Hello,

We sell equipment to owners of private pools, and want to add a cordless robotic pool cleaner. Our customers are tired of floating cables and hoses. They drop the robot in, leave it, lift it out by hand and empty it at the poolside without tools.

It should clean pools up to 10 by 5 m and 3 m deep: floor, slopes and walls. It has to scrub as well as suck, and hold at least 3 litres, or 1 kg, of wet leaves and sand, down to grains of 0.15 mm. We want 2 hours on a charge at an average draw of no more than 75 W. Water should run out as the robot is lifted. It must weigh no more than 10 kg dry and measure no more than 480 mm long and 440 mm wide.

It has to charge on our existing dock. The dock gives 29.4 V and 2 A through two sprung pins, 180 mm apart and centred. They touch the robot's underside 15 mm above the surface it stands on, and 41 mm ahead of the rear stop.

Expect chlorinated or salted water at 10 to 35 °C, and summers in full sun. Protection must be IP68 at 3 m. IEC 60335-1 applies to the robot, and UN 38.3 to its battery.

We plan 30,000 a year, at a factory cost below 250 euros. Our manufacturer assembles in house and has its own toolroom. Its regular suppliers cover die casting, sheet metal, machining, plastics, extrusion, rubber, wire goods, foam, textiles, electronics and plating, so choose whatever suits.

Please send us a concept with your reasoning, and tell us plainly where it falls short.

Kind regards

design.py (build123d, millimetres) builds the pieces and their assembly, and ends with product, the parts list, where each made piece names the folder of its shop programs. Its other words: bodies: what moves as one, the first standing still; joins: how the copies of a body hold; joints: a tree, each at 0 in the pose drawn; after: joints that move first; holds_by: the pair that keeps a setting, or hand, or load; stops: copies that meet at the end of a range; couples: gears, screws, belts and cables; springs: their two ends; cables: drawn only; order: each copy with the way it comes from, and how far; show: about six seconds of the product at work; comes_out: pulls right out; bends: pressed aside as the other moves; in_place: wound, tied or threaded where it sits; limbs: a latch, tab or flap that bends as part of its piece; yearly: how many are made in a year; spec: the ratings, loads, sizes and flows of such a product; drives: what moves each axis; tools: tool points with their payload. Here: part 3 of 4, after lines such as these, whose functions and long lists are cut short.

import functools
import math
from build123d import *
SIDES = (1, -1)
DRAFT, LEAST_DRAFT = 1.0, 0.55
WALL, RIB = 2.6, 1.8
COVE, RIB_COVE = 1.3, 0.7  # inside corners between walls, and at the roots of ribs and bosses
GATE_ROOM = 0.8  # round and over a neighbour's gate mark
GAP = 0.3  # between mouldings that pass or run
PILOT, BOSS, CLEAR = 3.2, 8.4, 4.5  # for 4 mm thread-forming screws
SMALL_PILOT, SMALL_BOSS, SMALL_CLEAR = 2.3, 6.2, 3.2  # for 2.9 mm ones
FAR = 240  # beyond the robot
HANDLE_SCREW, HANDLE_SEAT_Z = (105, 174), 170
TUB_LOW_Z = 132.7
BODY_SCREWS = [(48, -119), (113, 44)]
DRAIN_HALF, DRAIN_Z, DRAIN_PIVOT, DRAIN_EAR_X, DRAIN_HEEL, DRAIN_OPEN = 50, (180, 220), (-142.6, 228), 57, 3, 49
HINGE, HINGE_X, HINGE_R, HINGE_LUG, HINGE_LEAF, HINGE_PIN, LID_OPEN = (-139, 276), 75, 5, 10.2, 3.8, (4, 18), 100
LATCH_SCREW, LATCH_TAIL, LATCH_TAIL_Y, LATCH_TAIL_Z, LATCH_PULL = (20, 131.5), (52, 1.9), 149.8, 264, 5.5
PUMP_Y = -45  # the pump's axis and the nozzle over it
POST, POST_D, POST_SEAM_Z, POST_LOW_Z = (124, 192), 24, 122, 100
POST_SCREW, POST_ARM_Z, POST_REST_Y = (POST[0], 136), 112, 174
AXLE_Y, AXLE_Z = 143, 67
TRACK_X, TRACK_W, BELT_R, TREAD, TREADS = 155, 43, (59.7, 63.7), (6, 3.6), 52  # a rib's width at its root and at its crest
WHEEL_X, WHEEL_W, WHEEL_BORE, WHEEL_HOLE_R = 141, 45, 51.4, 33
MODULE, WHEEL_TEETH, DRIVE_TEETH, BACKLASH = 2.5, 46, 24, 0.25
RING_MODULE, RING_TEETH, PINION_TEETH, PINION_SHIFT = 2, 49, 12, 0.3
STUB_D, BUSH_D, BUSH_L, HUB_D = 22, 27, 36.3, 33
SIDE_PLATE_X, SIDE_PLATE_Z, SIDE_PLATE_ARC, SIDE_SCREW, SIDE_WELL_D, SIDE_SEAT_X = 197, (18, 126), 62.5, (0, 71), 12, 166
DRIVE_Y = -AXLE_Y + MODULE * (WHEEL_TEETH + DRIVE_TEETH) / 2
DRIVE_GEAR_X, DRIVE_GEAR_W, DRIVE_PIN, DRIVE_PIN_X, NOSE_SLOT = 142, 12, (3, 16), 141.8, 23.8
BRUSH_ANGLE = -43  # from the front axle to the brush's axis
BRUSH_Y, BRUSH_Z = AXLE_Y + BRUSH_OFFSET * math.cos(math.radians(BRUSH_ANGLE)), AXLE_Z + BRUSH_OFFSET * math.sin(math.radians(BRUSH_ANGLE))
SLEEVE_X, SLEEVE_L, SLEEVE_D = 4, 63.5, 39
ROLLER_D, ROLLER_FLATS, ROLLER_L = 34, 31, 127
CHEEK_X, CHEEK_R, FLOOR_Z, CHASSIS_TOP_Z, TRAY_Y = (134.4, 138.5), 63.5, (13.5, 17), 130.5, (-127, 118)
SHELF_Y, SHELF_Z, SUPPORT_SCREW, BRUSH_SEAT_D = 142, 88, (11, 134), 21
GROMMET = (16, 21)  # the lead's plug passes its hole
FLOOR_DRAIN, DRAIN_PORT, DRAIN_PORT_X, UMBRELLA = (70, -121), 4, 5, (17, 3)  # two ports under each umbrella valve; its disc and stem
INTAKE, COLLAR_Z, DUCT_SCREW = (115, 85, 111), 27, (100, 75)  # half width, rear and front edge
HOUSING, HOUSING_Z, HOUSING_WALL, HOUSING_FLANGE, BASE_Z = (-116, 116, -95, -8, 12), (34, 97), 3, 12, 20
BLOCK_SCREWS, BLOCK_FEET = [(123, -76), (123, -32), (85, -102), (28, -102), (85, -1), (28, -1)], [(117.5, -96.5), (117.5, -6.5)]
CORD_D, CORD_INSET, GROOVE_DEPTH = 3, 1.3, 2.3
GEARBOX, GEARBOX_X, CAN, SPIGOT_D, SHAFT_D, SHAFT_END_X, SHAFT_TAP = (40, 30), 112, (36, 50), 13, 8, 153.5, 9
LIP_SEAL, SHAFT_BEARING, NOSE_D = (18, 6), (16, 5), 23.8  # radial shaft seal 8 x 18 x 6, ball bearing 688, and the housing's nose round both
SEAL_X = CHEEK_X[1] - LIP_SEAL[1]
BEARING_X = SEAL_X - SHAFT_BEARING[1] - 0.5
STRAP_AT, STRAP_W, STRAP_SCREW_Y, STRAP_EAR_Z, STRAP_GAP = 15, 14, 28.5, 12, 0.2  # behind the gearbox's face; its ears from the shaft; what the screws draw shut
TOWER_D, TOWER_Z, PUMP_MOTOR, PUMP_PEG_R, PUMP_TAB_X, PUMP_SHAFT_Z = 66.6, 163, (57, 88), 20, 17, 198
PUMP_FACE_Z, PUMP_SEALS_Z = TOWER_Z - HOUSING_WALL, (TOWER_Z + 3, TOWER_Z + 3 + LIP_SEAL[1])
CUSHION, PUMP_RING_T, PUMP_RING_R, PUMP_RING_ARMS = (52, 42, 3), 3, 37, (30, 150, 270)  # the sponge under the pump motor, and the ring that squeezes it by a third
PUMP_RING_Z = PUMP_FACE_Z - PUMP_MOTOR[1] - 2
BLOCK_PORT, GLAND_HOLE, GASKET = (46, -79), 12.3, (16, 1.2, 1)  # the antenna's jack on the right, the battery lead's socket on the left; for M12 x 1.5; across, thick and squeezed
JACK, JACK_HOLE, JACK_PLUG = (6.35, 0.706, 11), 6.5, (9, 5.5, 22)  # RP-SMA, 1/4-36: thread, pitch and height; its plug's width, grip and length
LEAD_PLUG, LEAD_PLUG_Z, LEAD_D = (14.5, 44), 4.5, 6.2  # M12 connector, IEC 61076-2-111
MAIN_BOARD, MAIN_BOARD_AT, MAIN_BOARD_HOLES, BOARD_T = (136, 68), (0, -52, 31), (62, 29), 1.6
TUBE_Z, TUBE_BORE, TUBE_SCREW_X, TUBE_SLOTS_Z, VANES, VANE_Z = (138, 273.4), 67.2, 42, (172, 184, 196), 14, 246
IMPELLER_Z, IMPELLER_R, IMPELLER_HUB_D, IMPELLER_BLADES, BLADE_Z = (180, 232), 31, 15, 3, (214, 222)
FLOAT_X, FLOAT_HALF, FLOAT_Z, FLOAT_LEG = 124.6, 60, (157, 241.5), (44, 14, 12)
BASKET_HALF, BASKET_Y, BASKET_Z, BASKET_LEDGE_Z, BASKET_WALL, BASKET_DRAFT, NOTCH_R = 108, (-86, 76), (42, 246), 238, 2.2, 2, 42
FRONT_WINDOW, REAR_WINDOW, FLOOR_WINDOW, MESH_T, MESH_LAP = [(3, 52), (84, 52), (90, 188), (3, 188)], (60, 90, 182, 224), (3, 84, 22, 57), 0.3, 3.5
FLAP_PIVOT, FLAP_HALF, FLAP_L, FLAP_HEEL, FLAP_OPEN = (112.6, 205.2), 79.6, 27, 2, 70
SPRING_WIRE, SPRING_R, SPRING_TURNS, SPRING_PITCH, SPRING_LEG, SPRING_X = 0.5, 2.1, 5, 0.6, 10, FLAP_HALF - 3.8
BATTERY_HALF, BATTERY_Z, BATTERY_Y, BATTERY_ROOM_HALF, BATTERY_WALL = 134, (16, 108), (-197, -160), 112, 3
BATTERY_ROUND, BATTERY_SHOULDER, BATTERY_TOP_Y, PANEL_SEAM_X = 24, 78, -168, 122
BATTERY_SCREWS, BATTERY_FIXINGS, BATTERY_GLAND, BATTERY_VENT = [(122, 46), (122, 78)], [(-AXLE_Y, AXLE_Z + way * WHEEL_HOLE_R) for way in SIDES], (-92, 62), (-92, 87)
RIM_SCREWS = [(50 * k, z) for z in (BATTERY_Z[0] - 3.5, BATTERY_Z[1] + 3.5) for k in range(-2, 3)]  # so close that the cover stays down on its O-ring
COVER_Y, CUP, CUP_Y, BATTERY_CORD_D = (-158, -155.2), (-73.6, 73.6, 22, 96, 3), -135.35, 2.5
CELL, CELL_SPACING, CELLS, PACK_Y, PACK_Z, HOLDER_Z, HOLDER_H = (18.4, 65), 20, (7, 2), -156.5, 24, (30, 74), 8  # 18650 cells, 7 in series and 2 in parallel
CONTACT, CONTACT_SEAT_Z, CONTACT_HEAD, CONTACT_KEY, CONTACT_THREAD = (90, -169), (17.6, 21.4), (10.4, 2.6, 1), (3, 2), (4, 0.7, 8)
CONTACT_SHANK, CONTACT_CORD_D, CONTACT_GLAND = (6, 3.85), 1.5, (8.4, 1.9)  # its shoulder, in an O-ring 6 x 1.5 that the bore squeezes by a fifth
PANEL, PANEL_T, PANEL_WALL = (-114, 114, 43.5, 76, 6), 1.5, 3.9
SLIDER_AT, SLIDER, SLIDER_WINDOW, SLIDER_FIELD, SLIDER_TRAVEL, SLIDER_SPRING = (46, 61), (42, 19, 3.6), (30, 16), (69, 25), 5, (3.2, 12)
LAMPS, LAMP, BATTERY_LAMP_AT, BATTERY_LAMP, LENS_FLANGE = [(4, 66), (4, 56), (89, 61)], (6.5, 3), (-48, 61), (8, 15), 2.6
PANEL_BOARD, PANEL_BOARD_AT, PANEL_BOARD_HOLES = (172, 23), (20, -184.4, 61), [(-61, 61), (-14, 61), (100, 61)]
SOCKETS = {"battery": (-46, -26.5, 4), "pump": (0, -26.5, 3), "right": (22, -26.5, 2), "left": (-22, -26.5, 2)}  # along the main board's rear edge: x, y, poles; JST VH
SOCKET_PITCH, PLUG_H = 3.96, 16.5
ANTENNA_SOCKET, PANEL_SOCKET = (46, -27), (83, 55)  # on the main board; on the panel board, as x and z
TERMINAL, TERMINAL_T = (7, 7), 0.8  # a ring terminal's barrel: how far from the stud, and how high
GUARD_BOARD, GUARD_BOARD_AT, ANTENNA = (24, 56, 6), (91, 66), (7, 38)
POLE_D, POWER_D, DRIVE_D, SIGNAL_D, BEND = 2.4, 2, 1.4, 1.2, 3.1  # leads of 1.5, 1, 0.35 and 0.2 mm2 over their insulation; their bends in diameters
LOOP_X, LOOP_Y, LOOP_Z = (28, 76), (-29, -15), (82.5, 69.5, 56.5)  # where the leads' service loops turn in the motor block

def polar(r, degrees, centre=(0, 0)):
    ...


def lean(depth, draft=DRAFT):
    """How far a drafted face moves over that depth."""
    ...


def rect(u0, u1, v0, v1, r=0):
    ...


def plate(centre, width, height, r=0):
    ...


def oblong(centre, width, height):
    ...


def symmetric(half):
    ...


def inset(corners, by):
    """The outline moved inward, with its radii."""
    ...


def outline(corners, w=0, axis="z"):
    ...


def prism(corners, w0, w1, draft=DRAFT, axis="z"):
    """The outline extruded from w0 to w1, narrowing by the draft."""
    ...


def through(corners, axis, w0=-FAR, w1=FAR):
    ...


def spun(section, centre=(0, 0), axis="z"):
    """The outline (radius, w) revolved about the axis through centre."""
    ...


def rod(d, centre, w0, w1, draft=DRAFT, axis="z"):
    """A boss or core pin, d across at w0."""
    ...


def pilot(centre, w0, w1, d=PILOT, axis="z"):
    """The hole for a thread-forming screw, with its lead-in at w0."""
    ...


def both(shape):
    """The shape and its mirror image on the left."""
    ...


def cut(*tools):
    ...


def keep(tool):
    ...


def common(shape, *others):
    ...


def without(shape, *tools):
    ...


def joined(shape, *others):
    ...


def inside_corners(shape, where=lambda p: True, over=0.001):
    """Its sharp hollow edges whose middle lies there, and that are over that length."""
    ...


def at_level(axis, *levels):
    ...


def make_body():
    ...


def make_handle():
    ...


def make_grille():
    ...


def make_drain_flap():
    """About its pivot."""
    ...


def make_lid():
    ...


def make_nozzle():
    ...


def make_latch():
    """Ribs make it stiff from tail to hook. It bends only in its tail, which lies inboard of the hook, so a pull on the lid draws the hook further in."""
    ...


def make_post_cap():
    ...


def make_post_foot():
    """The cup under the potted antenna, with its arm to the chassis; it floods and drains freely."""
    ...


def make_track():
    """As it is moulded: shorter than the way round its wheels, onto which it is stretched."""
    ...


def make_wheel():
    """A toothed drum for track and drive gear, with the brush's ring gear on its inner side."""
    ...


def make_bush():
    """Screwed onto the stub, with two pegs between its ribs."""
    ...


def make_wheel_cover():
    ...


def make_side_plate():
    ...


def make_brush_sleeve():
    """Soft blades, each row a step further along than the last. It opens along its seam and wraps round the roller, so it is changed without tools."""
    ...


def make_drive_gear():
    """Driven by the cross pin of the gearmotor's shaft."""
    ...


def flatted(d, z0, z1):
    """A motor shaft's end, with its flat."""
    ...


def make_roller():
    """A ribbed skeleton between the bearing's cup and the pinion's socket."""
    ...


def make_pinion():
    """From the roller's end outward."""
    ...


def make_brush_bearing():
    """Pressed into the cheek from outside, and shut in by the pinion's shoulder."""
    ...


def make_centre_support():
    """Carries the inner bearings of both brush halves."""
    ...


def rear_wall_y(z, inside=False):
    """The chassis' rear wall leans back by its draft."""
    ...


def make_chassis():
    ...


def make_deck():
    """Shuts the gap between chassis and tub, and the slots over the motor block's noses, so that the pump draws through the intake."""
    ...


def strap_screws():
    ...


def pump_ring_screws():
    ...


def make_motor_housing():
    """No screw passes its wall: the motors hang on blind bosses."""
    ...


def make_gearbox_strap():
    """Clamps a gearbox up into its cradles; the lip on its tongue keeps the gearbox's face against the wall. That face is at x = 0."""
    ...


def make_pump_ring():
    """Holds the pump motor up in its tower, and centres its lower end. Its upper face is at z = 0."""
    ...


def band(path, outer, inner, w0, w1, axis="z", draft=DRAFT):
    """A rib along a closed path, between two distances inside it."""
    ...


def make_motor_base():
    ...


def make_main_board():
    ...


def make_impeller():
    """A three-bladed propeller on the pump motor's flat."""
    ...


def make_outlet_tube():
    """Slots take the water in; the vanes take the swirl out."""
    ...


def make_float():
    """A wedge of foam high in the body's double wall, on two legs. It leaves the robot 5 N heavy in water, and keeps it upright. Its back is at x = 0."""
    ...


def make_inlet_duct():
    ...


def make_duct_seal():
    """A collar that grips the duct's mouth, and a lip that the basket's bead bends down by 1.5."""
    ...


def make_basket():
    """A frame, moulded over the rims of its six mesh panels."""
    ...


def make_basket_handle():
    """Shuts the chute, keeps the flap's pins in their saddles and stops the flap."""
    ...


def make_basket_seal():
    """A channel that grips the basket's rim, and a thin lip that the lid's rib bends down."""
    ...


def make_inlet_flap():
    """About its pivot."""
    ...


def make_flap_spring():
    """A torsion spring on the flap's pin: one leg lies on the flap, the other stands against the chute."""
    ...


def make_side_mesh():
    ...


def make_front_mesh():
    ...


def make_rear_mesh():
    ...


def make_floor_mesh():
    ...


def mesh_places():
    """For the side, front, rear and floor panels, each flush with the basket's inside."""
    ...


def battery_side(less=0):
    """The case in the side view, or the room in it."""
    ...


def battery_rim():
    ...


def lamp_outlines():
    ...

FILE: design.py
def contact_holes():
    """For each contact's head, O-ring and shoulder."""
    (seat, pad), (d, deep), head, bore = CONTACT_SEAT_Z, CONTACT_GLAND, CONTACT_HEAD[0] / 2 + 0.5, CONTACT_SHANK[0] / 2 + 0.1
    return both(spun([(0, -20), (head + 0.4, -20), (head, seat), (d / 2 + 0.3, seat), (d / 2, seat + 0.3), (d / 2, seat + deep), (bore, seat + deep), (bore, pad + 0.1), (0, pad + 0.1)], CONTACT))


def contact_cage():
    """The block over a contact's hole, and the slots in it that take the terminal and keep the nut from turning."""
    (x, y), pad = CONTACT, CONTACT_SEAT_Z[1]
    at = lambda half: [(x + u, pad + v) for u, v in symmetric(half)]
    slot = prism(at([(4.2, 0), (4.2, 1.1), (3.6, 1.1), (3.6, 6.1), (2.2, 6.1), (2.2, 10)]), y - 4.2, y + 7, -LEAST_DRAFT, "y")
    return prism(at([(6.2, -6), (6.2, 8.2)]), BATTERY_Y[0], y + 5.5, LEAST_DRAFT, "y"), [slot, prism(at([(2.2, 0), (2.2, 10)]), y - 4.2, BATTERY_Y[0], LEAST_DRAFT, "y")]


def rim_tie(spot, width):
    """The web from a screw's boss in to the battery's wall."""
    x, z = spot
    return rect(x - width / 2, x + width / 2, *sorted((z, z + math.copysign(11, sum(BATTERY_Z) / 2 - z))))

def make_battery_case():
    (low, top), (rear, rim), wall, room = BATTERY_Z, BATTERY_Y, BATTERY_WALL, battery_side(BATTERY_WALL)
    (width, height, thick), bed, board_y = SLIDER, rear + PANEL_T, PANEL_BOARD_AT[1] - BOARD_T
    guide = lambda more, depth: [prism(plate(SLIDER_AT, w + 2 * more, h + 2 * more, 0.5 + more), *depth, DRAFT, "y") for w, h in ((width + 2 * SLIDER_TRAVEL + 0.05, height + 0.5), (width + 2 * SLIDER_SPRING[1] + 0.05, SLIDER_SPRING[0] + 0.5))]
    with BuildPart() as case:
        add([prism(rect(-BATTERY_HALF, BATTERY_HALF, 0, 125), rim - 2.5, rear - 1, DRAFT, "y"), prism(battery_rim(), rim, rim - 2.5, DRAFT, "y")])
        keep(battery_side())
        add([one for spot in RIM_SCREWS for one in (rod(SMALL_BOSS, spot, rim - 2.5, rim - 14, LEAST_DRAFT, "y"), prism(rim_tie(spot, 2.8), rim - 2.5, rim - 13.5, LEAST_DRAFT, "y"))])
        cut(*[pilot(spot, rim - 2.5, rim - 12.5, SMALL_PILOT, "y") for spot in RIM_SCREWS])
        cut(common(prism(inset(battery_rim(), wall), rim, rear, DRAFT, "y"), room), *both(common(prism(rect(BATTERY_ROOM_HALF, BATTERY_HALF - wall, 0, 125), rim - 2.5, rear, DRAFT, "y"), room)))
        fillet(inside_corners(case.part, lambda p: abs(p.X) > BATTERY_ROOM_HALF - wall - 1 and p.Y < rim - 3), wall / 3)
        # inside: bosses, the slider's guide, ribs against the cell holders, cages for the contacts' nuts
        cage, slots = contact_cage()
        inner = [*[one for spot in BATTERY_SCREWS for one in both(rod(BOSS - 0.4, spot, COVER_Y[0], rear, -LEAST_DRAFT, "y"))],
                 *[rod(SMALL_BOSS, spot, board_y, rear, -DRAFT, "y") for spot in PANEL_BOARD_HOLES], *guide(2.2, (rear + 2, bed + thick + 2.5)),
                 *[one for z in ((HOLDER_Z[0] - 12, HOLDER_Z[0] + 12), (HOLDER_Z[1] + 1, 100)) for one in both(prism(rect(39, 41, *z), rear, PACK_Y - CELL_SPACING - 1.1, LEAST_DRAFT, "y"))],
                 *both(without(cage, *slots))]
        add(common(joined(*inner), battery_side(1.5)))
        fillet(inside_corners(case.part, lambda p: abs(p.X) < CONTACT[0] - 10 and low + wall < p.Z < top - wall), RIB_COVE)
        cut(*[common(one, room) for spot in BATTERY_SCREWS for one in both(pilot(spot, COVER_Y[0], rear + 4, PILOT, "y"))], *[pilot(spot, board_y, bed + 1.8, SMALL_PILOT, "y") for spot in PANEL_BOARD_HOLES], *contact_holes())
        # outside: the panel's bed, the slider's pocket, the lamps' seats and two seams
        cut(prism(rect(*PANEL), bed, rear - 1, -DRAFT, "y"), *guide(0, (bed - 0.1, bed + thick + 0.3)))
        cut(*[prism(inset(shape, -LENS_FLANGE - 0.1), bed - 0.1, bed + 1, DRAFT, "y") for shape in lamp_outlines()], *[prism(inset(shape, 0.3), bed, rear + PANEL_WALL + 0.5, 0, "y") for shape in lamp_outlines()])
        gates = [(x, z + height / 2 + LENS_FLANGE) for (x, z), (_, height) in (*[(spot, LAMP) for spot in LAMPS], (BATTERY_LAMP_AT, BATTERY_LAMP))]
        cut(*[prism(plate(spot, 4, 2 * GATE_ROOM), bed - 0.1, bed + 1, DRAFT, "y") for spot in gates])  # for the lenses' gate marks
        cut(*both(without(prism(rect(PANEL_SEAM_X - 0.5, PANEL_SEAM_X + 0.5, 19, 104), rear - 1, rim - 5, 0, "y"), through(inset([(rim, low), (rear, low + 0.65, BATTERY_ROUND), (rear, BATTERY_SHOULDER, 4), (BATTERY_TOP_Y, top - 0.15, 6), (rim, top)], 0.5), "x"))))
    return case.part


def cheek_x(z):
    """The inner face of the chassis' side wall in the battery's bay."""
    return CHEEK_X[0] + lean(CHASSIS_TOP_Z + 0.5 - z, LEAST_DRAFT)


def fixing_hollows(spot):
    """The pilot in one of the cover's lugs, the pocket beside it, and what lies beyond the lug's end."""
    (y, z), end = spot, cheek_x(spot[1]) - 0.06
    return [pilot(spot, end, end - 14.2, PILOT, "x"), prism(rect(COVER_Y[1], y - 4, z - 1.8, z + 1.8, 1), end, end - 14.2, DRAFT, "x"), through(rect(COVER_Y[0], y + 6, z - 5, z + 5), "x", end, FAR)]


def make_battery_cover():
    (face, back), (low, top), path, cup = COVER_Y, BATTERY_Z, battery_rim(), rect(*CUP)
    with BuildPart() as cover:
        add([prism(rect(-BATTERY_HALF, BATTERY_HALF, low - 2.3, top + 8, 4), face, back, DRAFT, "y"), prism(inset(cup, -WALL), back - 1, CUP_Y + WALL, LEAST_DRAFT, "y")])
        fillet(inside_corners(cover.part), COVE)
        fillet(cover.edges().group_by(Axis.Y)[-1], COVE + WALL)
        add([band(path, -2.1, -GAP, face, face - 4, "y"), band(path, BATTERY_WALL + GAP, BATTERY_WALL + 2.1, face, face - 4, "y")])
        fillet(inside_corners(cover.part, lambda p: abs(p.X) < BATTERY_ROOM_HALF + 1 and low - 1 < p.Z < top + 1), RIB_COVE)
        add([prism(plate((x, z + 2), SMALL_BOSS + 1.6, SMALL_BOSS + 5.6, 3.6), face, back, DRAFT, "y") for x, z in RIM_SCREWS if z < low])
        add([rod(SMALL_BOSS, spot, face, BATTERY_Y[1] - 2.5, DRAFT, "y") for spot in RIM_SCREWS])
        for y, z in BATTERY_FIXINGS:
            lug = common(prism(rect(118.5, 137, z - BOSS / 2, z + BOSS / 2), face, y + 5, LEAST_DRAFT, "y"), through([(face - 1, z - 4.3), (y + 4.3, z - 4.3, 4.2), (y + 4.3, z + 4.3, 4.2), (face - 1, z + 4.3)], "x"))
            add(both(lug))
            cut(*[one for hollow in fixing_hollows((y, z)) for one in both(hollow)])
        cut(prism(cup, face, CUP_Y, LEAST_DRAFT, "y"))
        fillet(inside_corners(cover.part, at_level("y", CUP_Y)), COVE)
        rails = [z for base in HOLDER_Z for z in (base - 0.95, base + HOLDER_H + 0.95)]
        add([one for z in rails for one in both(prism(rect(70, CUP[1] + 1, z - 0.9, z + 0.9), CUP_Y + 1, face, LEAST_DRAFT, "y"))])
        cut(*[rod(SMALL_CLEAR + 0.1, spot, face - 5, back + 1, 0, "y") for spot in RIM_SCREWS], *[rod(GLAND_HOLE, spot, face - 1, back + 1, 0, "y") for spot in (BATTERY_GLAND, BATTERY_VENT)],
            *[one for spot in BATTERY_SCREWS for one in both(rod(CLEAR, spot, face - 1, back + 1, 0, "y"))])
    return cover.part


def cell_spots():
    return [((i - (CELLS[0] - 1) / 2) * CELL_SPACING, (j - (CELLS[1] - 1) / 2) * CELL_SPACING) for i in range(CELLS[0]) for j in range(CELLS[1])]


def make_cell_holder():
    with BuildPart() as holder:
        add([*[rod(CELL_SPACING + 2, spot, 0, HOLDER_H) for spot in cell_spots()], *both(prism(rect(69.8, 73, -CELL_SPACING - 1, CELL_SPACING + 1, 1), 0, HOLDER_H))])
        cut(*[spun([(0, 0), (CELL[0] / 2 + 0.27, 0), (CELL[0] / 2 + 0.18, HOLDER_H), (0, HOLDER_H)], spot) for spot in cell_spots()])
    return holder.part


def make_panel_plate():
    rear, (left, right, low, top, r) = BATTERY_Y[0], PANEL
    with BuildPart() as panel:
        add(prism(inset(rect(left, right, low + GAP, top, r), GAP), rear + PANEL_T, rear, DRAFT, "y"))  # its lower edge leaves room for the gate mark
        tick = oblong((SLIDER_AT[0], SLIDER_AT[1] - SLIDER_FIELD[1] / 2 - 1.6), 6, 1.2)  # marks the slider's rest
        cut(*[prism(shape, rear + 0.4, rear - 1, -10, "y") for shape in (oblong(SLIDER_AT, *SLIDER_FIELD), tick)])
        cut(*[prism(inset(shape, -0.1), rear + 2, rear - 1, -DRAFT, "y") for shape in [*lamp_outlines(), oblong(SLIDER_AT, *SLIDER_WINDOW)]])
    return panel.part


def lens(shape):
    """Its flange is welded into the case, under the panel plate, on z = 0."""
    with BuildPart() as window:
        add([prism(inset(shape, -LENS_FLANGE), 0, -1), prism(shape, 0, PANEL_T)])
    return window.part


def make_lamp_lens():
    return lens(oblong((0, 0), *LAMP))


def make_battery_lens():
    return lens(plate((0, 0), *BATTERY_LAMP, 1))


def make_slider():
    """Its face is at z = 0; the thumb rib stands out of the panel."""
    width, height, thick = SLIDER
    with BuildPart() as slider:
        add([prism(plate((0, 0), width, height, 1), 0, -thick), prism(plate((0, 0), 3.6, SLIDER_WINDOW[1] - 3, 1.2), 0, PANEL_T + 3.5, 3)])
        cut(rod(4.92, (0, 0), -thick, 2 - thick, 0), *both(prism(rect(5, width / 2 - 2, -height / 2 + 2, height / 2 - 2, 1), -thick, -2)))
    return slider.part


def make_slider_spring():
    with BuildPart() as spring:
        with BuildSketch():
            Circle(SLIDER_SPRING[0] / 2)
            Circle(SLIDER_SPRING[0] / 2 - 0.35, mode=Mode.SUBTRACT)
        extrude(amount=SLIDER_SPRING[1])
    return spring.part


def make_panel_board():
    x, _, z = PANEL_BOARD_AT
    with BuildPart() as board:
        with BuildSketch():
            Rectangle(*PANEL_BOARD)
            with Locations(*[(u - x, v - z) for u, v in PANEL_BOARD_HOLES]):
                Circle(SMALL_CLEAR / 2, mode=Mode.SUBTRACT)
        extrude(amount=BOARD_T)
    return board.part


def make_charge_contact():
    """A shoulder screw with a hexagon socket. Its nut clamps the terminal to the shoulder, metal on metal."""
    (head, height, crown), (flats, deep), (shank, grip), (d, _, length) = CONTACT_HEAD, CONTACT_KEY, CONTACT_SHANK, CONTACT_THREAD
    tip = -grip - length
    with BuildPart() as contact:
        add(spun([(0, height), (head / 2, height, crown), (head / 2, 0), (shank / 2, 0), (shank / 2, -grip), (d / 2, -grip), (d / 2, tip + 0.4), (d / 2 - 0.4, tip), (0, tip)]))
        with BuildSketch(Plane.XY.offset(height)):
            RegularPolygon(flats / 2, 6, major_radius=False)
        extrude(amount=-deep, mode=Mode.SUBTRACT)
    return contact.part


# ---------------------------------------------------------------- bought parts, to their catalogue sizes


def screw(d, length, head, height, tapping=True):
    """A pan head with a cross recess; the head bears on z = 0."""
    tip = [(d / 2, 0.8 * d - length), (0.1 * d, -length)] if tapping else [(d / 2, 0.5 - length), (d / 2 - 0.45, -length)]
    with BuildPart() as part:
        add(spun([(0, height), (head / 3, height), (head / 2, height / 2), (head / 2, 0), (d / 2, 0), *tip, (0, -length)]))
        cut(*[prism(plate((0, 0), *size), height, height * 0.4, 0) for size in ((d, d / 4.5), (d / 4.5, d))])
    return part.part


def sleeve_of(outer, inner, height):
    with BuildPart() as part:
        with BuildSketch():
            Circle(outer / 2)
            Circle(inner / 2, mode=Mode.SUBTRACT)
        extrude(amount=height)
    return part.part


def nut(flats, bore, height):
    with BuildPart() as part:
        with BuildSketch():
            RegularPolygon(flats / 2, 6, major_radius=False)
            Circle(bore / 2, mode=Mode.SUBTRACT)
        extrude(amount=height)
    return part.part


def make_gland():
    with BuildPart() as gland:
        add([spun([(0, -8), (6, -8), (6, 5.5), (8.3, 5.5), (8.3, 17), (6, 22), (0, 22)]), through([polar(8.65, 60 * k) for k in range(6)], "z", 0, 3.5)])
        cut(rod(6.6, (0, 0), -8, 22, 0))
    return gland.part


def make_vent():
    with BuildPart() as vent:
        add([spun([(0, -8), (6, -8), (6, 0), (7.8, 0), (7.8, 7, 1.5), (0, 7)]), through([polar(9.8, 60 * k) for k in range(6)], "z", 0, 2.5)])
        cut(rod(7, (0, 0), -8, 4, 0))
    return vent.part


def make_antenna_jack():
    """Its flange and O-ring bear on the wall from inside; z = 0 is the wall's outer face."""
    (d, _, height), wall = JACK, HOUSING_WALL
    with BuildPart() as jack:
        add([rod(d, (0, 0), -wall, height, 0), through([polar(6.35, 60 * k) for k in range(6)], "z", -wall - 2, -wall), rod(3, (0, 0), -8, -wall, 0)])
    return jack.part


def make_antenna_plug():
    """The coupling nut, and the boot moulded over the lead."""
    (width, grip, length), r = JACK_PLUG, JACK[0] / 2
    with BuildPart() as plug_:
        add(spun([(r, 0), (width / 2, 0), (width / 2, 8), (3.4, 9), (2.4, length), (0, length), (0, grip), (r, grip)]))
    return plug_.part


def make_lead_socket():
    with BuildPart() as socket_:
        add([rod(12, (0, 0), -8, LEAD_PLUG_Z + 9, 0), through([polar(8.65, 60 * k) for k in range(6)], "z", 0, 3.5)])
    return socket_.part


def make_lead_plug():
    """The coupling nut, and the moulded grip over the lead."""
    r, length = LEAD_PLUG[0] / 2, LEAD_PLUG[1]
    with BuildPart() as plug_:
        add(spun([(6, 0), (r, 0), (r, 13), (5.6, 14), (5.6, 30), (4, length), (0, length), (0, 9), (6, 9)]))
    return plug_.part


def make_drain_valve():
    """Under the floor, at z = 0: it lets the last water out, and suction holds it shut."""
    disc, stem, floor = UMBRELLA[0] / 2, UMBRELLA[1] / 2, FLOOR_Z[1] - FLOOR_Z[0]
    with BuildPart() as valve:
        add(spun([(0, -1.8), (3, -1.8, 6), (disc, -0.5), (disc, 0), (stem, 0), (stem, floor), (stem + 0.6, floor), (stem - 0.5, floor + 2.5), (0, floor + 2.5)]))
    return valve.part


def make_grommet():
    """Its flange lies on z = 0, inside the wall."""
    hole, flange = GROMMET
    with BuildPart() as grommet:
        add(spun([(LEAD_D / 2, 1.8), (flange / 2, 1.8), (flange / 2, 0), (hole / 2 + 0.05, 0), (hole / 2 + 0.05, -3.5), (hole / 2 + 0.7, -3.5), (hole / 2 - 0.2, -4.6), (LEAD_D / 2, -4.6)]))
    return grommet.part


def make_ring_terminal():
    """Its barrel is bent upright."""
    with BuildPart() as terminal:
        add([sleeve_of(8, 4.3, TERMINAL_T), through(rect(3, TERMINAL[0], -1.7, 1.7), "z", 0, TERMINAL_T), rod(3.4, (TERMINAL[0], 0), 0, TERMINAL[1], 0)])
    return terminal.part


def make_gearmotor():
    """The gearbox's face is at z = 0."""
    (side, long), (d, length) = GEARBOX, CAN
    with BuildPart() as motor:
        add([through(plate((0, 0), side, side, 3), "z", -long, 0), rod(d, (0, 0), -long - length, -long, 0), rod(SPIGOT_D, (0, 0), 0, 4.5, 0)])
        add([through(plate((x, 0), 0.5, 2.8), "z", -long - length - 3, -long - length) for x in (-13, 13)])
        cut(rod(SHAFT_D + 0.06, (0, 0), -12, 4.5, 0))
    return motor.part


def make_gearmotor_shaft():
    """From the gearbox's face; cross-drilled, and tapped in its end."""
    end = SHAFT_END_X - GEARBOX_X
    with BuildPart() as shaft:
        add(rod(SHAFT_D, (0, 0), -12, end, 0))
        cut(rod(4, (0, 0), end - SHAFT_TAP, end, 0), rod(DRIVE_PIN[0], (0, DRIVE_PIN_X - GEARBOX_X), -SHAFT_D, SHAFT_D, 0, "y"))
    return shaft.part


def make_pump_shaft():
    """From the motor's face; flatted, and tapped in its end."""
    flat, end = IMPELLER_Z[0] - PUMP_FACE_Z, PUMP_SHAFT_Z - PUMP_FACE_Z
    with BuildPart() as shaft:
        add([rod(SHAFT_D, (0, 0), -30, flat, 0), flatted(SHAFT_D, flat, end)])
        cut(rod(4, (0, 0), end - SHAFT_TAP, end, 0))
    return shaft.part


def make_pump_motor():
    """Its face is at z = 0."""
    d, length = PUMP_MOTOR
    with BuildPart() as motor:
        add([spun([(0, -length), (d / 2, -length, 3), (d / 2, 0, 2), (SPIGOT_D / 2, 0), (SPIGOT_D / 2, 4), (0, 4)]), *both(through(plate((PUMP_TAB_X, 0), 0.5, 4.8), "z", -length - 5, -length))])
        cut(rod(SHAFT_D + 0.06, (0, 0), -30, 4, 0), *[rod(4, (0, s * PUMP_PEG_R), -9, 0, 0) for s in SIDES])
    return motor.part


def make_lip_seal():
    d, w = LIP_SEAL
    with BuildPart() as seal:
        add(spun([(d / 2 + 0.1, 0), (d / 2 + 0.1, w), (d / 2 - 1.2, w), (d / 2 - 1.4, 1.4), (5.4, 1.4), (5.2, w - 1), (SHAFT_D / 2 - 0.2, w - 1.6), (4.4, 2), (4.4, 0)]))
    return seal.part


def cord(path, d):
    """An O-ring as it lies in its groove."""
    line = outline(path)
    with BuildPart() as ring_:
        with BuildSketch(Plane(line @ 0, z_dir=line % 0)):
            Circle(d / 2)
        sweep(path=line)
    return ring_.part


def o_ring(inner, d):
    with BuildPart() as ring_:
        Torus((inner + d) / 2, d / 2)
    return ring_.part


def make_cell():
    d, length = CELL
    with BuildPart() as cell:
        add(spun([(0, 0), (d / 2, 0, 0.4), (d / 2, length - 1.2, 0.4), (3.3, length - 1.2), (3.3, length), (0, length)]))
    return cell.part


def block(width, depth, height, r=0):
    with BuildPart() as part:
        add(through(plate((0, 0), width, depth, r), "z", 0, height))
    return part.part


def make_cell_link():
    """Joins four cells."""
    with BuildPart() as link:
        with BuildSketch():
            Rectangle(CELL_SPACING + 8, CELL_SPACING + 8)
            Rectangle(CELL_SPACING - 8, CELL_SPACING - 8, mode=Mode.SUBTRACT)
        extrude(amount=0.2)
    return link.part


def socket(poles):
    """A keyed header, open at the top."""
    with BuildPart() as header:
        add(through(plate((0, 0), SOCKET_PITCH * poles + 2, 9), "z", 0, 7))
        cut(through(plate((0, -0.5), SOCKET_PITCH * poles, 6), "z", 2.5, 7))
    return header.part


def plug(poles):
    with BuildPart() as housing:
        add([through(plate((0, -0.5), SOCKET_PITCH * poles + 0.04, 6.04), "z", 2.5, PLUG_H)])
    return housing.part


# ---------------------------------------------------------------- places


def outward(side, x, y, z, spin=0):
    """For a round piece whose z points outward, on the right (1) or left (-1)."""
    return Location(Plane((side * x, y, z), x_dir=(0, 1, 0), z_dir=(side, 0, 0))) * Rot(0, 0, side * spin)


def facing(spot, way):
    """With z along the way."""
    return Location(Plane(spot, x_dir=(1, 0, 0) if not way[0] else (0, 1, 0), z_dir=way))


def mirrored(spots):
    return [(side * u, v) for u, v in spots for side in SIDES]


def on_basket(origin, across, inward):
    """Sunk into the inside of one of the basket's leaning walls; origin is on the floor plane, straight below that wall's outer face at the rim."""
    slope = math.radians(BASKET_DRAFT)
    inward = Vector(inward)
    up = Vector(0, 0, math.cos(slope)) - inward * math.sin(slope)
    plane = Plane(Vector(origin) + inward * (BASKET_WALL + lean(BASKET_Z[1], BASKET_DRAFT)), x_dir=across, z_dir=Vector(across).cross(up))
    return Location(plane) * Pos(0, 0, -MESH_T if plane.z_dir.dot(inward) > 0 else 0)


UP, DOWN, AHEAD, BACK = (0, 0, 1), (0, 0, -1), (0, 1, 0), (0, -1, 0)
WHEELS = [(side, way * AXLE_Y) for way in (-1, 1) for side in SIDES]  # rear right, rear left, front right, front left
RING_STEP = 360 / RING_TEETH
FRONT_SPIN = -6 * 360 / WHEEL_TEETH
PINION_SPIN = BRUSH_ANGLE + 5 * 360 / PINION_TEETH + (round(BRUSH_ANGLE / RING_STEP) * RING_STEP - BRUSH_ANGLE + FRONT_SPIN) * RING_TEETH / PINION_TEETH
BOARD_TOP_Z, TERMINAL_SEAT_Z = MAIN_BOARD_AT[2] + BOARD_T, CONTACT_SEAT_Z[0] + CONTACT_SHANK[1]
PLATE_BED_Y, LEAD_SOCKET, JACK_AT = BATTERY_Y[0] + PANEL_T, (-BLOCK_PORT[0], BLOCK_PORT[1], HOUSING_Z[1]), (*BLOCK_PORT, HOUSING_Z[1])
LATCH_SEAT_Z = LATCH_TAIL_Z - LATCH_TAIL[1] + lean(LATCH_TAIL_Y - LATCH_SCREW[1] - 3, LEAST_DRAFT)
LINKS = [(CELL_SPACING * (k - 2.5), k % 2 == 0) for k in range(CELLS[0] - 1)]  # x, and whether it lies on top

if __name__ == "__main__":
    wheel, bush, wheel_cover, track, side_plate = make_wheel(), make_bush(), make_wheel_cover(), make_track(), make_side_plate()
    drive_gear, roller, brush_sleeve, pinion, brush_bearing = make_drive_gear(), make_roller(), make_brush_sleeve(), make_pinion(), make_brush_bearing()
    side_mesh, rear_mesh, cell_holder, lamp_lens, slider_spring, charge_contact = make_side_mesh(), make_rear_mesh(), make_cell_holder(), make_lamp_lens(), make_slider_spring(), make_charge_contact()
    gearmotor, gearbox_strap, lip_seal, cell, cell_link = make_gearmotor(), make_gearbox_strap(), make_lip_seal(), make_cell(), make_cell_link()
    foam, gearmotor_shaft, drive_pin, ring_terminal = make_float(), make_gearmotor_shaft(), rod(DRIVE_PIN[0], (0, 0), 0, DRIVE_PIN[1], 0), make_ring_terminal()
    screw_12, screw_16, screw_20, screw_25 = (screw(4, length, 7.6, 3.3) for length in (12, 16, 20, 25))
    small_screw, rim_screw, machine_screw = screw(2.9, 8, 5.5, 2.4), screw(2.9, 16, 5.5, 2.4), screw(4, 10, 8, 3.1, False)
    gasket, gland_nut, contact_nut, end_link, drain_valve = sleeve_of(GASKET[0], 12, GASKET[1]), nut(15, 12, 4), nut(7, 4, 5), block(8, CELL_SPACING + 8, 0.2), make_drain_valve()
    shaft_inner, shaft_outer, contact_ring = sleeve_of(10.6, SHAFT_D, SHAFT_BEARING[1]), sleeve_of(SHAFT_BEARING[0], 10.7, SHAFT_BEARING[1]), o_ring(CONTACT_SHANK[0], CONTACT_CORD_D)
    inner_ring, outer_ring, hinge_pin, motor_socket, motor_plug = sleeve_of(12.5, 8, 7), sleeve_of(22, 12.6, 7), sleeve_of(HINGE_PIN[0], 3.1, HINGE_PIN[1]), socket(2), plug(2)
    brush = lambda side, x, spin=0: outward(side, x, BRUSH_Y, BRUSH_Z, PINION_SPIN + spin)
    drive = lambda side, x: outward(side, x, DRIVE_Y, AXLE_Z)
    on_board = lambda name: Pos(MAIN_BOARD_AT[0] + SOCKETS[name][0], MAIN_BOARD_AT[1] + SOCKETS[name][1], BOARD_TOP_Z)
    on_panel = lambda spot: facing((spot[0], PLATE_BED_Y, spot[1]), BACK)
    on_cover = lambda spot, out: facing((spot[0], COVER_Y[1] + out, spot[1]), AHEAD)
    side_places, (front_place,), rear_places, (floor_place,) = mesh_places()
    assembly = Compound(children=[
        Location() * make_chassis(),  # Chassis-1
        Location() * make_deck(),  # Deck-1
        Location() * make_body(),  # Body-1
        Location() * make_handle(),  # Handle-1
        Location() * make_grille(),  # Grille-1
        Pos(0, *DRAIN_PIVOT) * make_drain_flap(),  # Drain flap-1
        Location() * make_lid(),  # Lid-1
        Location() * make_nozzle(),  # Nozzle-1
        Location() * make_latch(),  # Latch-1
        *[outward(side, HINGE_X - HINGE_PIN[1] / 2, *HINGE) * hinge_pin for side in SIDES],  # Hinge pin
        Location() * make_post_foot(),  # Post foot-1
        Location() * make_post_cap(),  # Post cap-1
        Pos(*POST, POST_LOW_Z + 2.2) * rod(ANTENNA[0], (0, 0), 0, ANTENNA[1], 0),  # Antenna-1
        *[outward(side, WHEEL_X, y, AXLE_Z, FRONT_SPIN * (y > 0)) * wheel for side, y in WHEELS],  # Wheel
        *[outward(side, WHEEL_X, y, AXLE_Z) * bush for side, y in WHEELS],  # Bush
        *[outward(side, WHEEL_X + WHEEL_W, y, AXLE_Z, 90 - 90 * side) * wheel_cover for side, y in WHEELS],  # Wheel cover
        *[outward(side, TRACK_X, 0, AXLE_Z) * track for side in SIDES],  # Track
        *[Rot(0, 0, 90 - 90 * side) * side_plate for side in SIDES],  # Side plate
        *[drive(side, DRIVE_GEAR_X) * drive_gear for side in SIDES],  # Drive gear
        Location() * make_centre_support(),  # Centre support-1
        *[brush(side, SLEEVE_X) * inner_ring for side in SIDES],  # Inner ring
        *[brush(side, SLEEVE_X) * outer_ring for side in SIDES],  # Outer ring
        *[brush(side, SLEEVE_X, -90 * side) * roller for side in SIDES],  # Roller
        *[brush(side, SLEEVE_X + SLEEVE_L * (k + 0.5), -90 * side) * brush_sleeve for side in SIDES for k in (0, 1)],  # Brush sleeve
        *[brush(side, SLEEVE_X + ROLLER_L) * pinion for side in SIDES],  # Pinion
        *[brush(side, CHEEK_X[1]) * brush_bearing for side in SIDES],  # Brush bearing
        Location() * make_motor_housing(),  # Motor housing-1
        Location() * make_motor_base(),  # Motor base-1
        Pos(0, 0, HOUSING_Z[0] - GROOVE_DEPTH / 2) * cord(inset(rect(*HOUSING), CORD_INSET), CORD_D),  # Motor O-ring-1
        Pos(*MAIN_BOARD_AT) * make_main_board(),  # Main board-1
        *[on_board(name) * motor_socket for name in ("right", "left")],  # Motor socket
        *[on_board(name) * motor_plug for name in ("right", "left")],  # Motor plug
        on_board("pump") * socket(3),  # Pump socket-1
        on_board("pump") * plug(3),  # Pump plug-1
        on_board("battery") * socket(4),  # Battery socket-1
        on_board("battery") * plug(4),  # Battery plug-1
        Pos(*MAIN_BOARD_AT[:2], BASE_Z + HOUSING_WALL) * block(60, 40, 5, 4),  # Desiccant bag-1
        *[drive(side, GEARBOX_X) * gearmotor for side in SIDES],  # Gearmotor
        *[drive(side, GEARBOX_X) * gearmotor_shaft for side in SIDES],  # Gearmotor shaft
        *[Pos(side * GEARBOX_X, DRIVE_Y, AXLE_Z) * Rot(0, 0, 90 - 90 * side) * gearbox_strap for side in SIDES],  # Gearbox strap
        *[drive(side, BEARING_X) * shaft_inner for side in SIDES],  # Shaft inner ring
        *[drive(side, BEARING_X) * shaft_outer for side in SIDES],  # Shaft outer ring
        *[Pos(side * DRIVE_PIN_X, DRIVE_Y, AXLE_Z - DRIVE_PIN[1] / 2) * drive_pin for side in SIDES],  # Drive pin
        Pos(0, PUMP_Y, PUMP_FACE_Z) * make_pump_motor(),  # Pump motor-1
        Pos(0, PUMP_Y, PUMP_FACE_Z) * make_pump_shaft(),  # Pump shaft-1
        Pos(0, PUMP_Y, PUMP_RING_Z) * make_pump_ring(),  # Pump ring-1
        Pos(0, PUMP_Y, PUMP_RING_Z) * sleeve_of(*CUSHION),  # Pump cushion-1
        *[drive(side, SEAL_X) * lip_seal for side in SIDES],  # Lip seal
        *[Pos(0, PUMP_Y, z) * lip_seal for z in PUMP_SEALS_Z],  # Lip seal
        Pos(0, PUMP_Y) * make_impeller(),  # Impeller-1
        Pos(0, PUMP_Y) * make_outlet_tube(),  # Outlet tube-1
        *[Rot(0, 0, 90 - 90 * side) * Pos(FLOAT_X, 0, 0) * foam for side in SIDES],  # Float
        Pos(*LEAD_SOCKET) * make_lead_socket(),  # Lead socket-1
        Pos(*LEAD_SOCKET) * Pos(0, 0, LEAD_PLUG_Z) * make_lead_plug(),  # Lead plug-1
        facing((BATTERY_GLAND[0], rear_wall_y(BATTERY_GLAND[1], True), BATTERY_GLAND[1]), AHEAD) * make_grommet(),  # Grommet-1
        *[Pos(*spot, FLOOR_Z[0]) * drain_valve for spot in mirrored([FLOOR_DRAIN])],  # Drain valve
        Pos(*JACK_AT) * make_antenna_jack(),  # Antenna jack-1
        Pos(*JACK_AT) * nut(8, JACK[0], 2),  # Jack nut-1
        Pos(*JACK_AT) * Pos(0, 0, JACK[2] - JACK_PLUG[1]) * make_antenna_plug(),  # Antenna plug-1
        on_cover(BATTERY_GLAND, GASKET[2]) * make_gland(),  # Gland-1
        on_cover(BATTERY_VENT, GASKET[2]) * make_vent(),  # Vent-1
        *[on_cover(spot, (GASKET[2] - GASKET[1]) / 2) * gasket for spot in (BATTERY_GLAND, BATTERY_VENT)],  # Gland gasket
        facing((*LEAD_SOCKET[:2], HOUSING_Z[1] - HOUSING_WALL), DOWN) * gland_nut,  # Gland nut
        *[facing((x, COVER_Y[0], z), BACK) * gland_nut for x, z in (BATTERY_GLAND, BATTERY_VENT)],  # Gland nut
        Location() * make_inlet_duct(),  # Inlet duct-1
        Location() * make_duct_seal(),  # Duct seal-1
        Location() * make_basket(),  # Basket-1
        Location() * make_basket_handle(),  # Basket handle-1
        Location() * make_basket_seal(),  # Basket seal-1
        Pos(0, *FLAP_PIVOT) * make_inlet_flap(),  # Inlet flap-1
        outward(1, SPRING_X, *FLAP_PIVOT, -90) * make_flap_spring(),  # Flap spring-1
        *[place * side_mesh for place in side_places],  # Side mesh
        front_place * make_front_mesh(),  # Front mesh-1
        *[place * rear_mesh for place in rear_places],  # Rear mesh
        floor_place * make_floor_mesh(),  # Floor mesh-1
        Location() * make_battery_case(),  # Battery case-1
        Location() * make_battery_cover(),  # Battery cover-1
        facing((0, (BATTERY_Y[1] + COVER_Y[0]) / 2, 0), BACK) * cord(inset(battery_rim(), BATTERY_WALL / 2), BATTERY_CORD_D),  # Battery O-ring-1

        *[Pos(0, PACK_Y, z) * cell_holder for z in HOLDER_Z],  # Cell holder
        *[Pos(x, PACK_Y + y, PACK_Z + CELL[1] / 2) * Rot(180 * (k // 2 % 2), 0, 0) * Pos(0, 0, -CELL[1] / 2) * cell for k, (x, y) in enumerate(cell_spots())],  # Cell
        *[Pos(x, PACK_Y, PACK_Z + CELL[1] if top else PACK_Z - 0.2) * cell_link for x, top in LINKS],  # Cell link
        *[Pos(side * 3 * CELL_SPACING, PACK_Y, PACK_Z + CELL[1] if side > 0 else PACK_Z - 0.2) * end_link for side in SIDES],  # End link
        facing((GUARD_BOARD_AT[0], COVER_Y[0], GUARD_BOARD_AT[1]), BACK) * block(*GUARD_BOARD),  # Protection board-1
        facing(PANEL_BOARD_AT, BACK) * make_panel_board(),  # Panel board-1
        Location() * make_panel_plate(),  # Panel plate-1
        *[on_panel(spot) * lamp_lens for spot in LAMPS],  # Lamp lens
        on_panel(BATTERY_LAMP_AT) * make_battery_lens(),  # Battery lens-1
        on_panel(SLIDER_AT) * Pos(0, 0, -0.15) * make_slider(),  # Slider-1
        on_panel(SLIDER_AT) * Pos(0, 0, -0.15 - SLIDER[2]) * rod(5, (0, 0), 0, 2, 0),  # Magnet-1
        *[facing((SLIDER_AT[0] + side * SLIDER[0] / 2, PLATE_BED_Y + 1.95, SLIDER_AT[1]), (side, 0, 0)) * slider_spring for side in SIDES],  # Slider spring
        *[facing((*spot, CONTACT_SEAT_Z[0]), DOWN) * charge_contact for spot in mirrored([CONTACT])],  # Charge contact
        *[Pos(*spot, TERMINAL_SEAT_Z) * Rot(0, 0, 90) * ring_terminal for spot in mirrored([CONTACT])],  # Ring terminal
        *[Pos(*spot, TERMINAL_SEAT_Z + TERMINAL_T) * Rot(0, 0, 90) * contact_nut for spot in mirrored([CONTACT])],  # Contact nut
        *[Pos(*spot, CONTACT_SEAT_Z[0] + CONTACT_GLAND[1] / 2) * contact_ring for spot in mirrored([CONTACT])],  # Contact O-ring
        *[facing((*spot, AXLE_Z + STRAP_EAR_Z - STRAP_GAP - 3), DOWN) * screw_16 for spot in mirrored(strap_screws())],  # Motor screw
        *[facing((*spot, PUMP_RING_Z - PUMP_RING_T), DOWN) * screw_16 for spot in pump_ring_screws()],  # Motor screw
        *[drive(side, SHAFT_END_X + WALL) * machine_screw for side in SIDES],  # Shaft screw
        Pos(0, PUMP_Y, PUMP_SHAFT_Z + 3) * machine_screw,  # Shaft screw
        *[Pos(*spot, HOUSING_Z[0] + HOUSING_WALL) * screw_12 for spot in mirrored(BLOCK_SCREWS)],  # Block screw
        *[Pos(*spot, HOUSING_Z[0] + HOUSING_WALL) * screw_20 for spot in mirrored(BLOCK_FEET)],  # Foot screw
        *[Pos(*spot, COLLAR_Z + WALL) * screw_12 for spot in mirrored([DUCT_SCREW])],  # Short screw
        *[Pos(*spot, SHELF_Z + WALL + 3 - lean(SUPPORT_SCREW[0] - 3.8, LEAST_DRAFT)) * screw_12 for spot in mirrored([SUPPORT_SCREW])],  # Short screw
        Pos(*POST_SCREW, POST_ARM_Z + 2.4) * screw_12,  # Short screw
        *[outward(side, WHEEL_X + BUSH_L + WALL, y, AXLE_Z) * screw_16 for side, y in WHEELS],  # Wheel screw
        *[outward(side, SIDE_SEAT_X + WALL, *SIDE_SCREW) * screw_16 for side in SIDES],  # Side screw
        *[brush(side, SLEEVE_X + ROLLER_L + 2) * screw_25 for side in SIDES],  # Pinion screw
        *[Pos(*spot, TUB_LOW_Z + 3) * screw_16 for spot in mirrored(BODY_SCREWS)],  # Body screw
        *[facing((*spot, HANDLE_SEAT_Z - WALL), DOWN) * screw_16 for spot in mirrored([HANDLE_SCREW])],  # Handle screw
        *[Pos(side * TUBE_SCREW_X, PUMP_Y, TUBE_Z[0] + 3) * screw_16 for side in SIDES],  # Tube screw
        *[facing((x, COVER_Y[1], z), AHEAD) * screw_16 for x, z in mirrored(BATTERY_SCREWS)],  # Cover screw
        *[facing((x, COVER_Y[1], z), AHEAD) * rim_screw for x, z in RIM_SCREWS],  # Rim screw
        *[outward(side, CHEEK_X[1], *spot) * screw_16 for spot in BATTERY_FIXINGS for side in SIDES],  # Battery screw
        *[Pos(MAIN_BOARD_AT[0] + i * MAIN_BOARD_HOLES[0], MAIN_BOARD_AT[1] + j * MAIN_BOARD_HOLES[1], BOARD_TOP_Z) * small_screw for i in SIDES for j in SIDES],  # Board screw
        *[facing((x, PANEL_BOARD_AT[1], z), AHEAD) * small_screw for x, z in PANEL_BOARD_HOLES],  # Board screw
        *[facing((*spot, LATCH_SEAT_Z), DOWN) * small_screw for spot in mirrored([LATCH_SCREW])],  # Latch screw
    ])


def copies(name, *numbers):
    """Copies 1 to n, or first to last."""
    return [f"{name}-{k}" for k in range(numbers[0] if len(numbers) > 1 else 1, numbers[-1] + 1)]


def made(name, material, finish, **more):
    return {name: {"folder": name.lower().replace(" ", "_"), "material": material, "finish": finish, **more}}


def bought(name, finish, grams, material=None, **more):
    return {"bought": name, "finish": finish, "grams": grams, **({"material": material} if material else {}), **more}


def put(names, way, travel):
    return {"put": [names] if isinstance(names, str) else names, "from": list(way), "travel": travel}


def each_side(name, travel, first=1, way=1):
    """The right and the left copy, each from its own side."""
    return [put(f"{name}-{first + k}", (side * way, 0, 0), travel) for k, side in enumerate(SIDES)]


def tapped(spot, top, depth):
    return {"male": False, "d": 4, "pitch": 0.7, "from": [*spot, top], "to": [*spot, top - depth]}


def wire(d, finish, *spots):
    return {"d": d, "finish": finish, "through": [["frame", list(spot), list(way)] for spot, way in spots]}


def laid(d, finish, *corners):
    """A lead along straight legs, bent round each corner."""
    spots = [Vector(corner) for corner in corners]
    ways = [(b - a).normalized() for a, b in zip(spots, spots[1:])]
    bends = [(spot + way * (side * BEND * d * math.tan(math.radians(back.get_angle(on)) / 2)), way) for spot, back, on in zip(spots[1:], ways, ways[1:]) for side, way in ((-1, back), (1, on))]
    return wire(d, finish, (spots[0], ways[0]), *bends, (spots[-1], ways[-1]))


def plug_top(name, pole):
    """Where a lead enters that plug; its poles count from the left, from 0."""
    x, y, poles = SOCKETS[name]
    return MAIN_BOARD_AT[0] + x + (pole - (poles - 1) / 2) * SOCKET_PITCH, MAIN_BOARD_AT[1] + y - 0.5, BOARD_TOP_Z + PLUG_H


def motor_lead(d, finish, tab, z, end):
    """From a motor's tab round a service loop at the height z, ahead of the gearmotor, and back to its plug."""
    (x, y, _), (out, back), far = tab, LOOP_Y, math.copysign(LOOP_X[1], tab[0])
    return laid(d, finish, tab, (x, y, z), (x, out, z), (far, out, z), (far, back, z), (end[0], back, z), (*end[:2], z), end)


def port_lead(d, finish, port, y, end):
    """From a socket in the motor block's roof down a service loop behind the gearmotor, to the main board."""
    (near, far), (high, middle, low), x = [math.copysign(u, port[0]) for u in LOOP_X], LOOP_Z, port[0]
    return laid(d, finish, (x, y, port[2] - 8), (x, y, high), (far, y, high), (far, y, middle), (near, y, middle), (near, y, low), (*end[:2], low), end)


def to_guard(x, z):
    """The end of a lead on the protection board's face."""
    return x, GUARD_Y, z


def battery_lead():
    """From the battery's gland through the grommet, and over into its plug."""
    (x, z), (plug_x, plug_y, _), top = BATTERY_GLAND, LEAD_SOCKET, LEAD_SOCKET[2] + LEAD_PLUG_Z + LEAD_PLUG[1]
    riser = Vector(-76, -105, top)
    over = Vector(plug_x, plug_y, top) - riser
    return wire(LEAD_D, "black rubber", ((x, COVER_Y[0] - 5, z), AHEAD), ((x, -127, z), AHEAD), ((x, -108, z + 19), UP), (riser, UP), (riser + over / 2 + Vector(UP) * (over.length / 2), over.normalized()), ((plug_x, plug_y, top), DOWN))


def battery_core(k, d, finish):
    """One of the lead's cores, from the gland over the cells: two poles to the protection board, the run and data lines to the panel board."""
    (x, z), pair, which = BATTERY_GLAND, k // 2, k % 2
    x, z, y, top = x + 2 * pair - 1, z + 1.1 - 2.2 * which, GUARD_Y - 7 - 2.2 * which, 93 + 2 * pair
    down, low, face = (PANEL_SOCKET[0] + 1 + 2 * which, PANEL_SOCKET[1], PANEL_BOARD_AT[1]) if pair else (91 + 4 * which, 77, GUARD_Y)
    return laid(d, finish, (x, COVER_Y[0] - 4, z), (x, y, z), (x, y, top), (down, y, top), (down, y, low), (down, face, low))


def antenna_lead():
    """From its plug on the motor block, under the deck and along the post's arm."""
    (x, y, roof), (screw_x, screw_y) = JACK_AT, POST_SCREW
    top = roof + 23
    return wire(3, "black rubber", ((x, y, roof + JACK[2] - JACK_PLUG[1] + JACK_PLUG[2]), UP), ((x, y, top + 10), UP), ((x + 12, y, top + 22), RIGHT), ((96, y, top + 22), RIGHT), ((109, y + 2, top + 10), DOWN),
                ((screw_x, y + 32, top + 1), AHEAD), ((screw_x, screw_y + 4, top + 1), AHEAD), ((screw_x, POST[1] - 26, POST_ARM_Z + 4.2), AHEAD),
                ((POST[0], POST[1] - ANTENNA[0] / 2, POST_ARM_Z + 4.2), AHEAD))


def cell_tap(k, x, top):
    """The balancing lead from a link between cells."""
    way, z = (UP, PACK_Z + CELL[1] + 0.2) if top else (DOWN, PACK_Z - 0.2)
    y, run = PACK_Y - 13.5, z + way[2] * 1.2
    return wire(1, "white plastic", ((x - 2, y, z + way[2] * 0.3), RIGHT), ((x + 10, y + 0.6 * k, run), RIGHT), ((74, y + 0.6 * k, run), RIGHT), ((80.5, y - 2, run - way[2] * 8), (0, 0, -way[2])),
                ((80.5, y - 1, 66 + way[2] * (8 + k)), (0, 0, -way[2])), (to_guard(80.5, 66 + way[2] * (3 + k)), AHEAD))


def pack_poles():
    """From the end links to the protection board; the minus lead keeps clear of the cells, along the case's rear wall."""
    x, top, low, y = 3 * CELL_SPACING, PACK_Z + CELL[1] + 0.2 + POLE_D / 2, PACK_Z - 0.2 - POLE_D / 2, PACK_Y - CELL_SPACING / 2
    return [laid(POLE_D, POLES[1], (x, GUARD_Y - POLE_D / 2, top), (86, GUARD_Y - POLE_D / 2, top)),
            laid(POLE_D, POLES[-1], (-x, y, low), (-78, y, low), (-78, y, 44.5), (-78, -186, 44.5), (93, -186, 44.5), to_guard(93, 44.5))]


GREY, LIGHT, BLACK, BLUE, WHITE, GREEN = "#6f7077 plastic", "#cfd0d0 plastic", "#1c1c1e plastic", "#1f97d4 plastic", "white plastic", "#1f6b3a plastic"
GEARMOTOR, PUMP = "DC gear motor 24 V 10 W, 100:1, 55 rpm, 1.3 N m, 8 mm stainless shaft", "DC motor 24 V 50 W 2800 rpm, 57 mm, ball bearings, 8 mm ground and polished stainless shaft"
AERIAL = "2.4 GHz rod antenna, potted, IP68, with a moulded water-blocked lead and a sealed RP-SMA plug"
X_WAY, RIGHT, LEFT = [1, 0, 0], (1, 0, 0), (-1, 0, 0)
HANDS = list(enumerate(("right", "left"), 1))
HEADERS, MESHES = [*copies("Motor socket", 2), "Pump socket-1", "Battery socket-1"], [*copies("Side mesh", 2), "Front mesh-1", *copies("Rear mesh", 2), "Floor mesh-1"]
GEARMOTOR_TAB_X, PUMP_TAB_Z, GUARD_Y = GEARBOX_X - GEARBOX[1] - CAN[1] - 1.5, PUMP_FACE_Z - PUMP_MOTOR[1] - 5, COVER_Y[0] - GUARD_BOARD[2]
POLES = {1: "red plastic", -1: "black plastic"}
CORES = [(POWER_D, POLES[-1]), (POWER_D, POLES[1]), (SIGNAL_D, "blue plastic"), (SIGNAL_D, "yellow plastic")]  # of the battery lead: minus, plus, run and data
BARREL_Y, BARREL_Z = CONTACT[1] + TERMINAL[0], TERMINAL_SEAT_Z + TERMINAL[1]

product = {
    "name": "Cordless robotic pool cleaner",
    "yearly": 30000,
    "pieces": {
        **made("Chassis", "ABS", BLACK), **made("Deck", "ABS", BLACK), **made("Body", "ASA", GREY), **made("Handle", "ASA", GREY), **made("Grille", "ASA", BLACK), **made("Drain flap", "acetal (POM)", BLACK),
        **made("Lid", "PC", "clear"), **made("Nozzle", "ASA", BLUE), **made("Latch", "acetal (POM)", BLUE), **made("Post foot", "ASA", BLACK), **made("Post cap", "ASA", BLACK),
        **made("Wheel", "acetal (POM)", BLACK), **made("Bush", "HDPE", WHITE), **made("Wheel cover", "ASA", "#353436 plastic"), **made("Track", "TPU", "#232325 rubber"),
        **made("Side plate", "ASA", GREY), **made("Drive gear", "acetal (POM)", WHITE), **made("Centre support", "PP-GF30", BLACK), **made("Roller", "PP", BLACK),
        **made("Brush sleeve", "TPE", "#b4b2b2 rubber"), **made("Pinion", "acetal (POM)", WHITE), **made("Brush bearing", "HDPE", BLACK),
        **made("Motor housing", "PP-GF30", BLACK), **made("Motor base", "PP-GF30", BLACK), **made("Gearbox strap", "PP-GF30", BLACK), **made("Pump ring", "PP-GF30", BLACK),
        **made("Main board", "FR4", GREEN), **made("Duct seal", "TPE", "black rubber"), **made("Impeller", "PA6-GF30", BLACK),
        **made("Outlet tube", "PP", BLACK), **made("Float", "foam", "#55565a plastic"), **made("Inlet duct", "PP", BLACK),  # the foam is closed-cell EPP
        **made("Basket", "PP", BLACK), **made("Basket handle", "PP", BLACK), **made("Basket seal", "TPE", "black rubber"), **made("Inlet flap", "PP", BLACK),
        **made("Flap spring", "stainless spring steel 301", "stainless steel", flexible=True),
        **{key: value for name in ("Side mesh", "Front mesh", "Rear mesh", "Floor mesh") for key, value in made(name, "fabric", WHITE).items()},  # woven PP, 100 micron
        **made("Battery case", "PC-ABS V0", LIGHT), **made("Battery cover", "PC-ABS V0", LIGHT), **made("Cell holder", "PC-ABS V0", BLACK), **made("Panel board", "FR4", GREEN),
        **made("Panel plate", "PC-ABS V0", LIGHT), **made("Lamp lens", "PC", "#3a3f3a plastic"), **made("Battery lens", "PC", "#b4dc3c plastic"), **made("Slider", "acetal (POM)", GREY),
        **made("Slider spring", "stainless steel 304", "stainless steel"),
        **made("Charge contact", "stainless steel 316", "stainless steel", threads=[{"male": True, "d": 4, "pitch": 0.7, "from": [0, 0, -CONTACT_SHANK[1] - 0.75], "to": [0, 0, -CONTACT_SHANK[1] - CONTACT_THREAD[2]]}]),
        "Gearmotor": bought(GEARMOTOR, "zinc steel", 410), "Gearmotor shaft": bought(GEARMOTOR, "stainless steel", 19, "stainless steel 316", threads=[tapped((0, 0), SHAFT_END_X - GEARBOX_X, SHAFT_TAP)]),
        "Pump motor": bought(PUMP, "zinc steel", 880), "Pump cushion": bought("self-adhesive EPDM sponge ring 42 x 52 x 3", "black rubber", 0.4, "foam"),
        "Pump shaft": bought(PUMP, "stainless steel", 24, "stainless steel 316", threads=[tapped((0, 0), PUMP_SHAFT_Z - PUMP_FACE_Z, SHAFT_TAP)]),
        "Lip seal": bought("radial shaft seal 8x18x6 FKM, with dirt lip and stainless spring, packed with waterproof grease", "black rubber", 2, "rubber FKM"),
        "Shaft inner ring": {"bought": "BEARING 688"}, "Shaft outer ring": {"bought": "BEARING 688"},
        "Contact O-ring": {"bought": "ORING 6x1.5", "material": "rubber EPDM"}, "Gland gasket": bought("flat gasket EPDM 12 x 16 x 1.2, for M12 glands", "black rubber", 0.15, "rubber EPDM"),
        "Motor O-ring": bought("O-ring 190x3 EPDM", "black rubber", 5, "rubber EPDM"), "Battery O-ring": bought("O-ring 190x2.5 EPDM", "black rubber", 4, "rubber EPDM"),
        "Inner ring": bought("plastic ball bearing 608, acetal with glass balls", WHITE, 1, "acetal (POM)"), "Outer ring": bought("plastic ball bearing 608, acetal with glass balls", WHITE, 3, "acetal (POM)"),
        "Cell": bought("lithium-ion cell 18650, 3.63 V 3.5 Ah, nickel-plated steel can", "#3f8f5f plastic", 48, "steel DC01"),
        "Cell link": bought("nickel-plated steel cell strip 0.2, for 4 cells", "nickel", 1, "steel DC01"), "End link": bought("nickel-plated steel cell strip 0.2 x 8", "nickel", 0.35, "steel DC01"),
        "Protection board": bought("7S lithium-ion protection board (BMS) 25.4 V 10 A with balancing, fuse, thermistor and a charge port behind a blocking diode", GREEN, 22),
        "Antenna": bought(AERIAL, BLACK, 8), "Antenna plug": bought(AERIAL, BLACK, 3, "TPU", threads=[{"male": False, "d": JACK[0], "pitch": JACK[1], "from": [0, 0, 0], "to": [0, 0, JACK_PLUG[1]]}]),
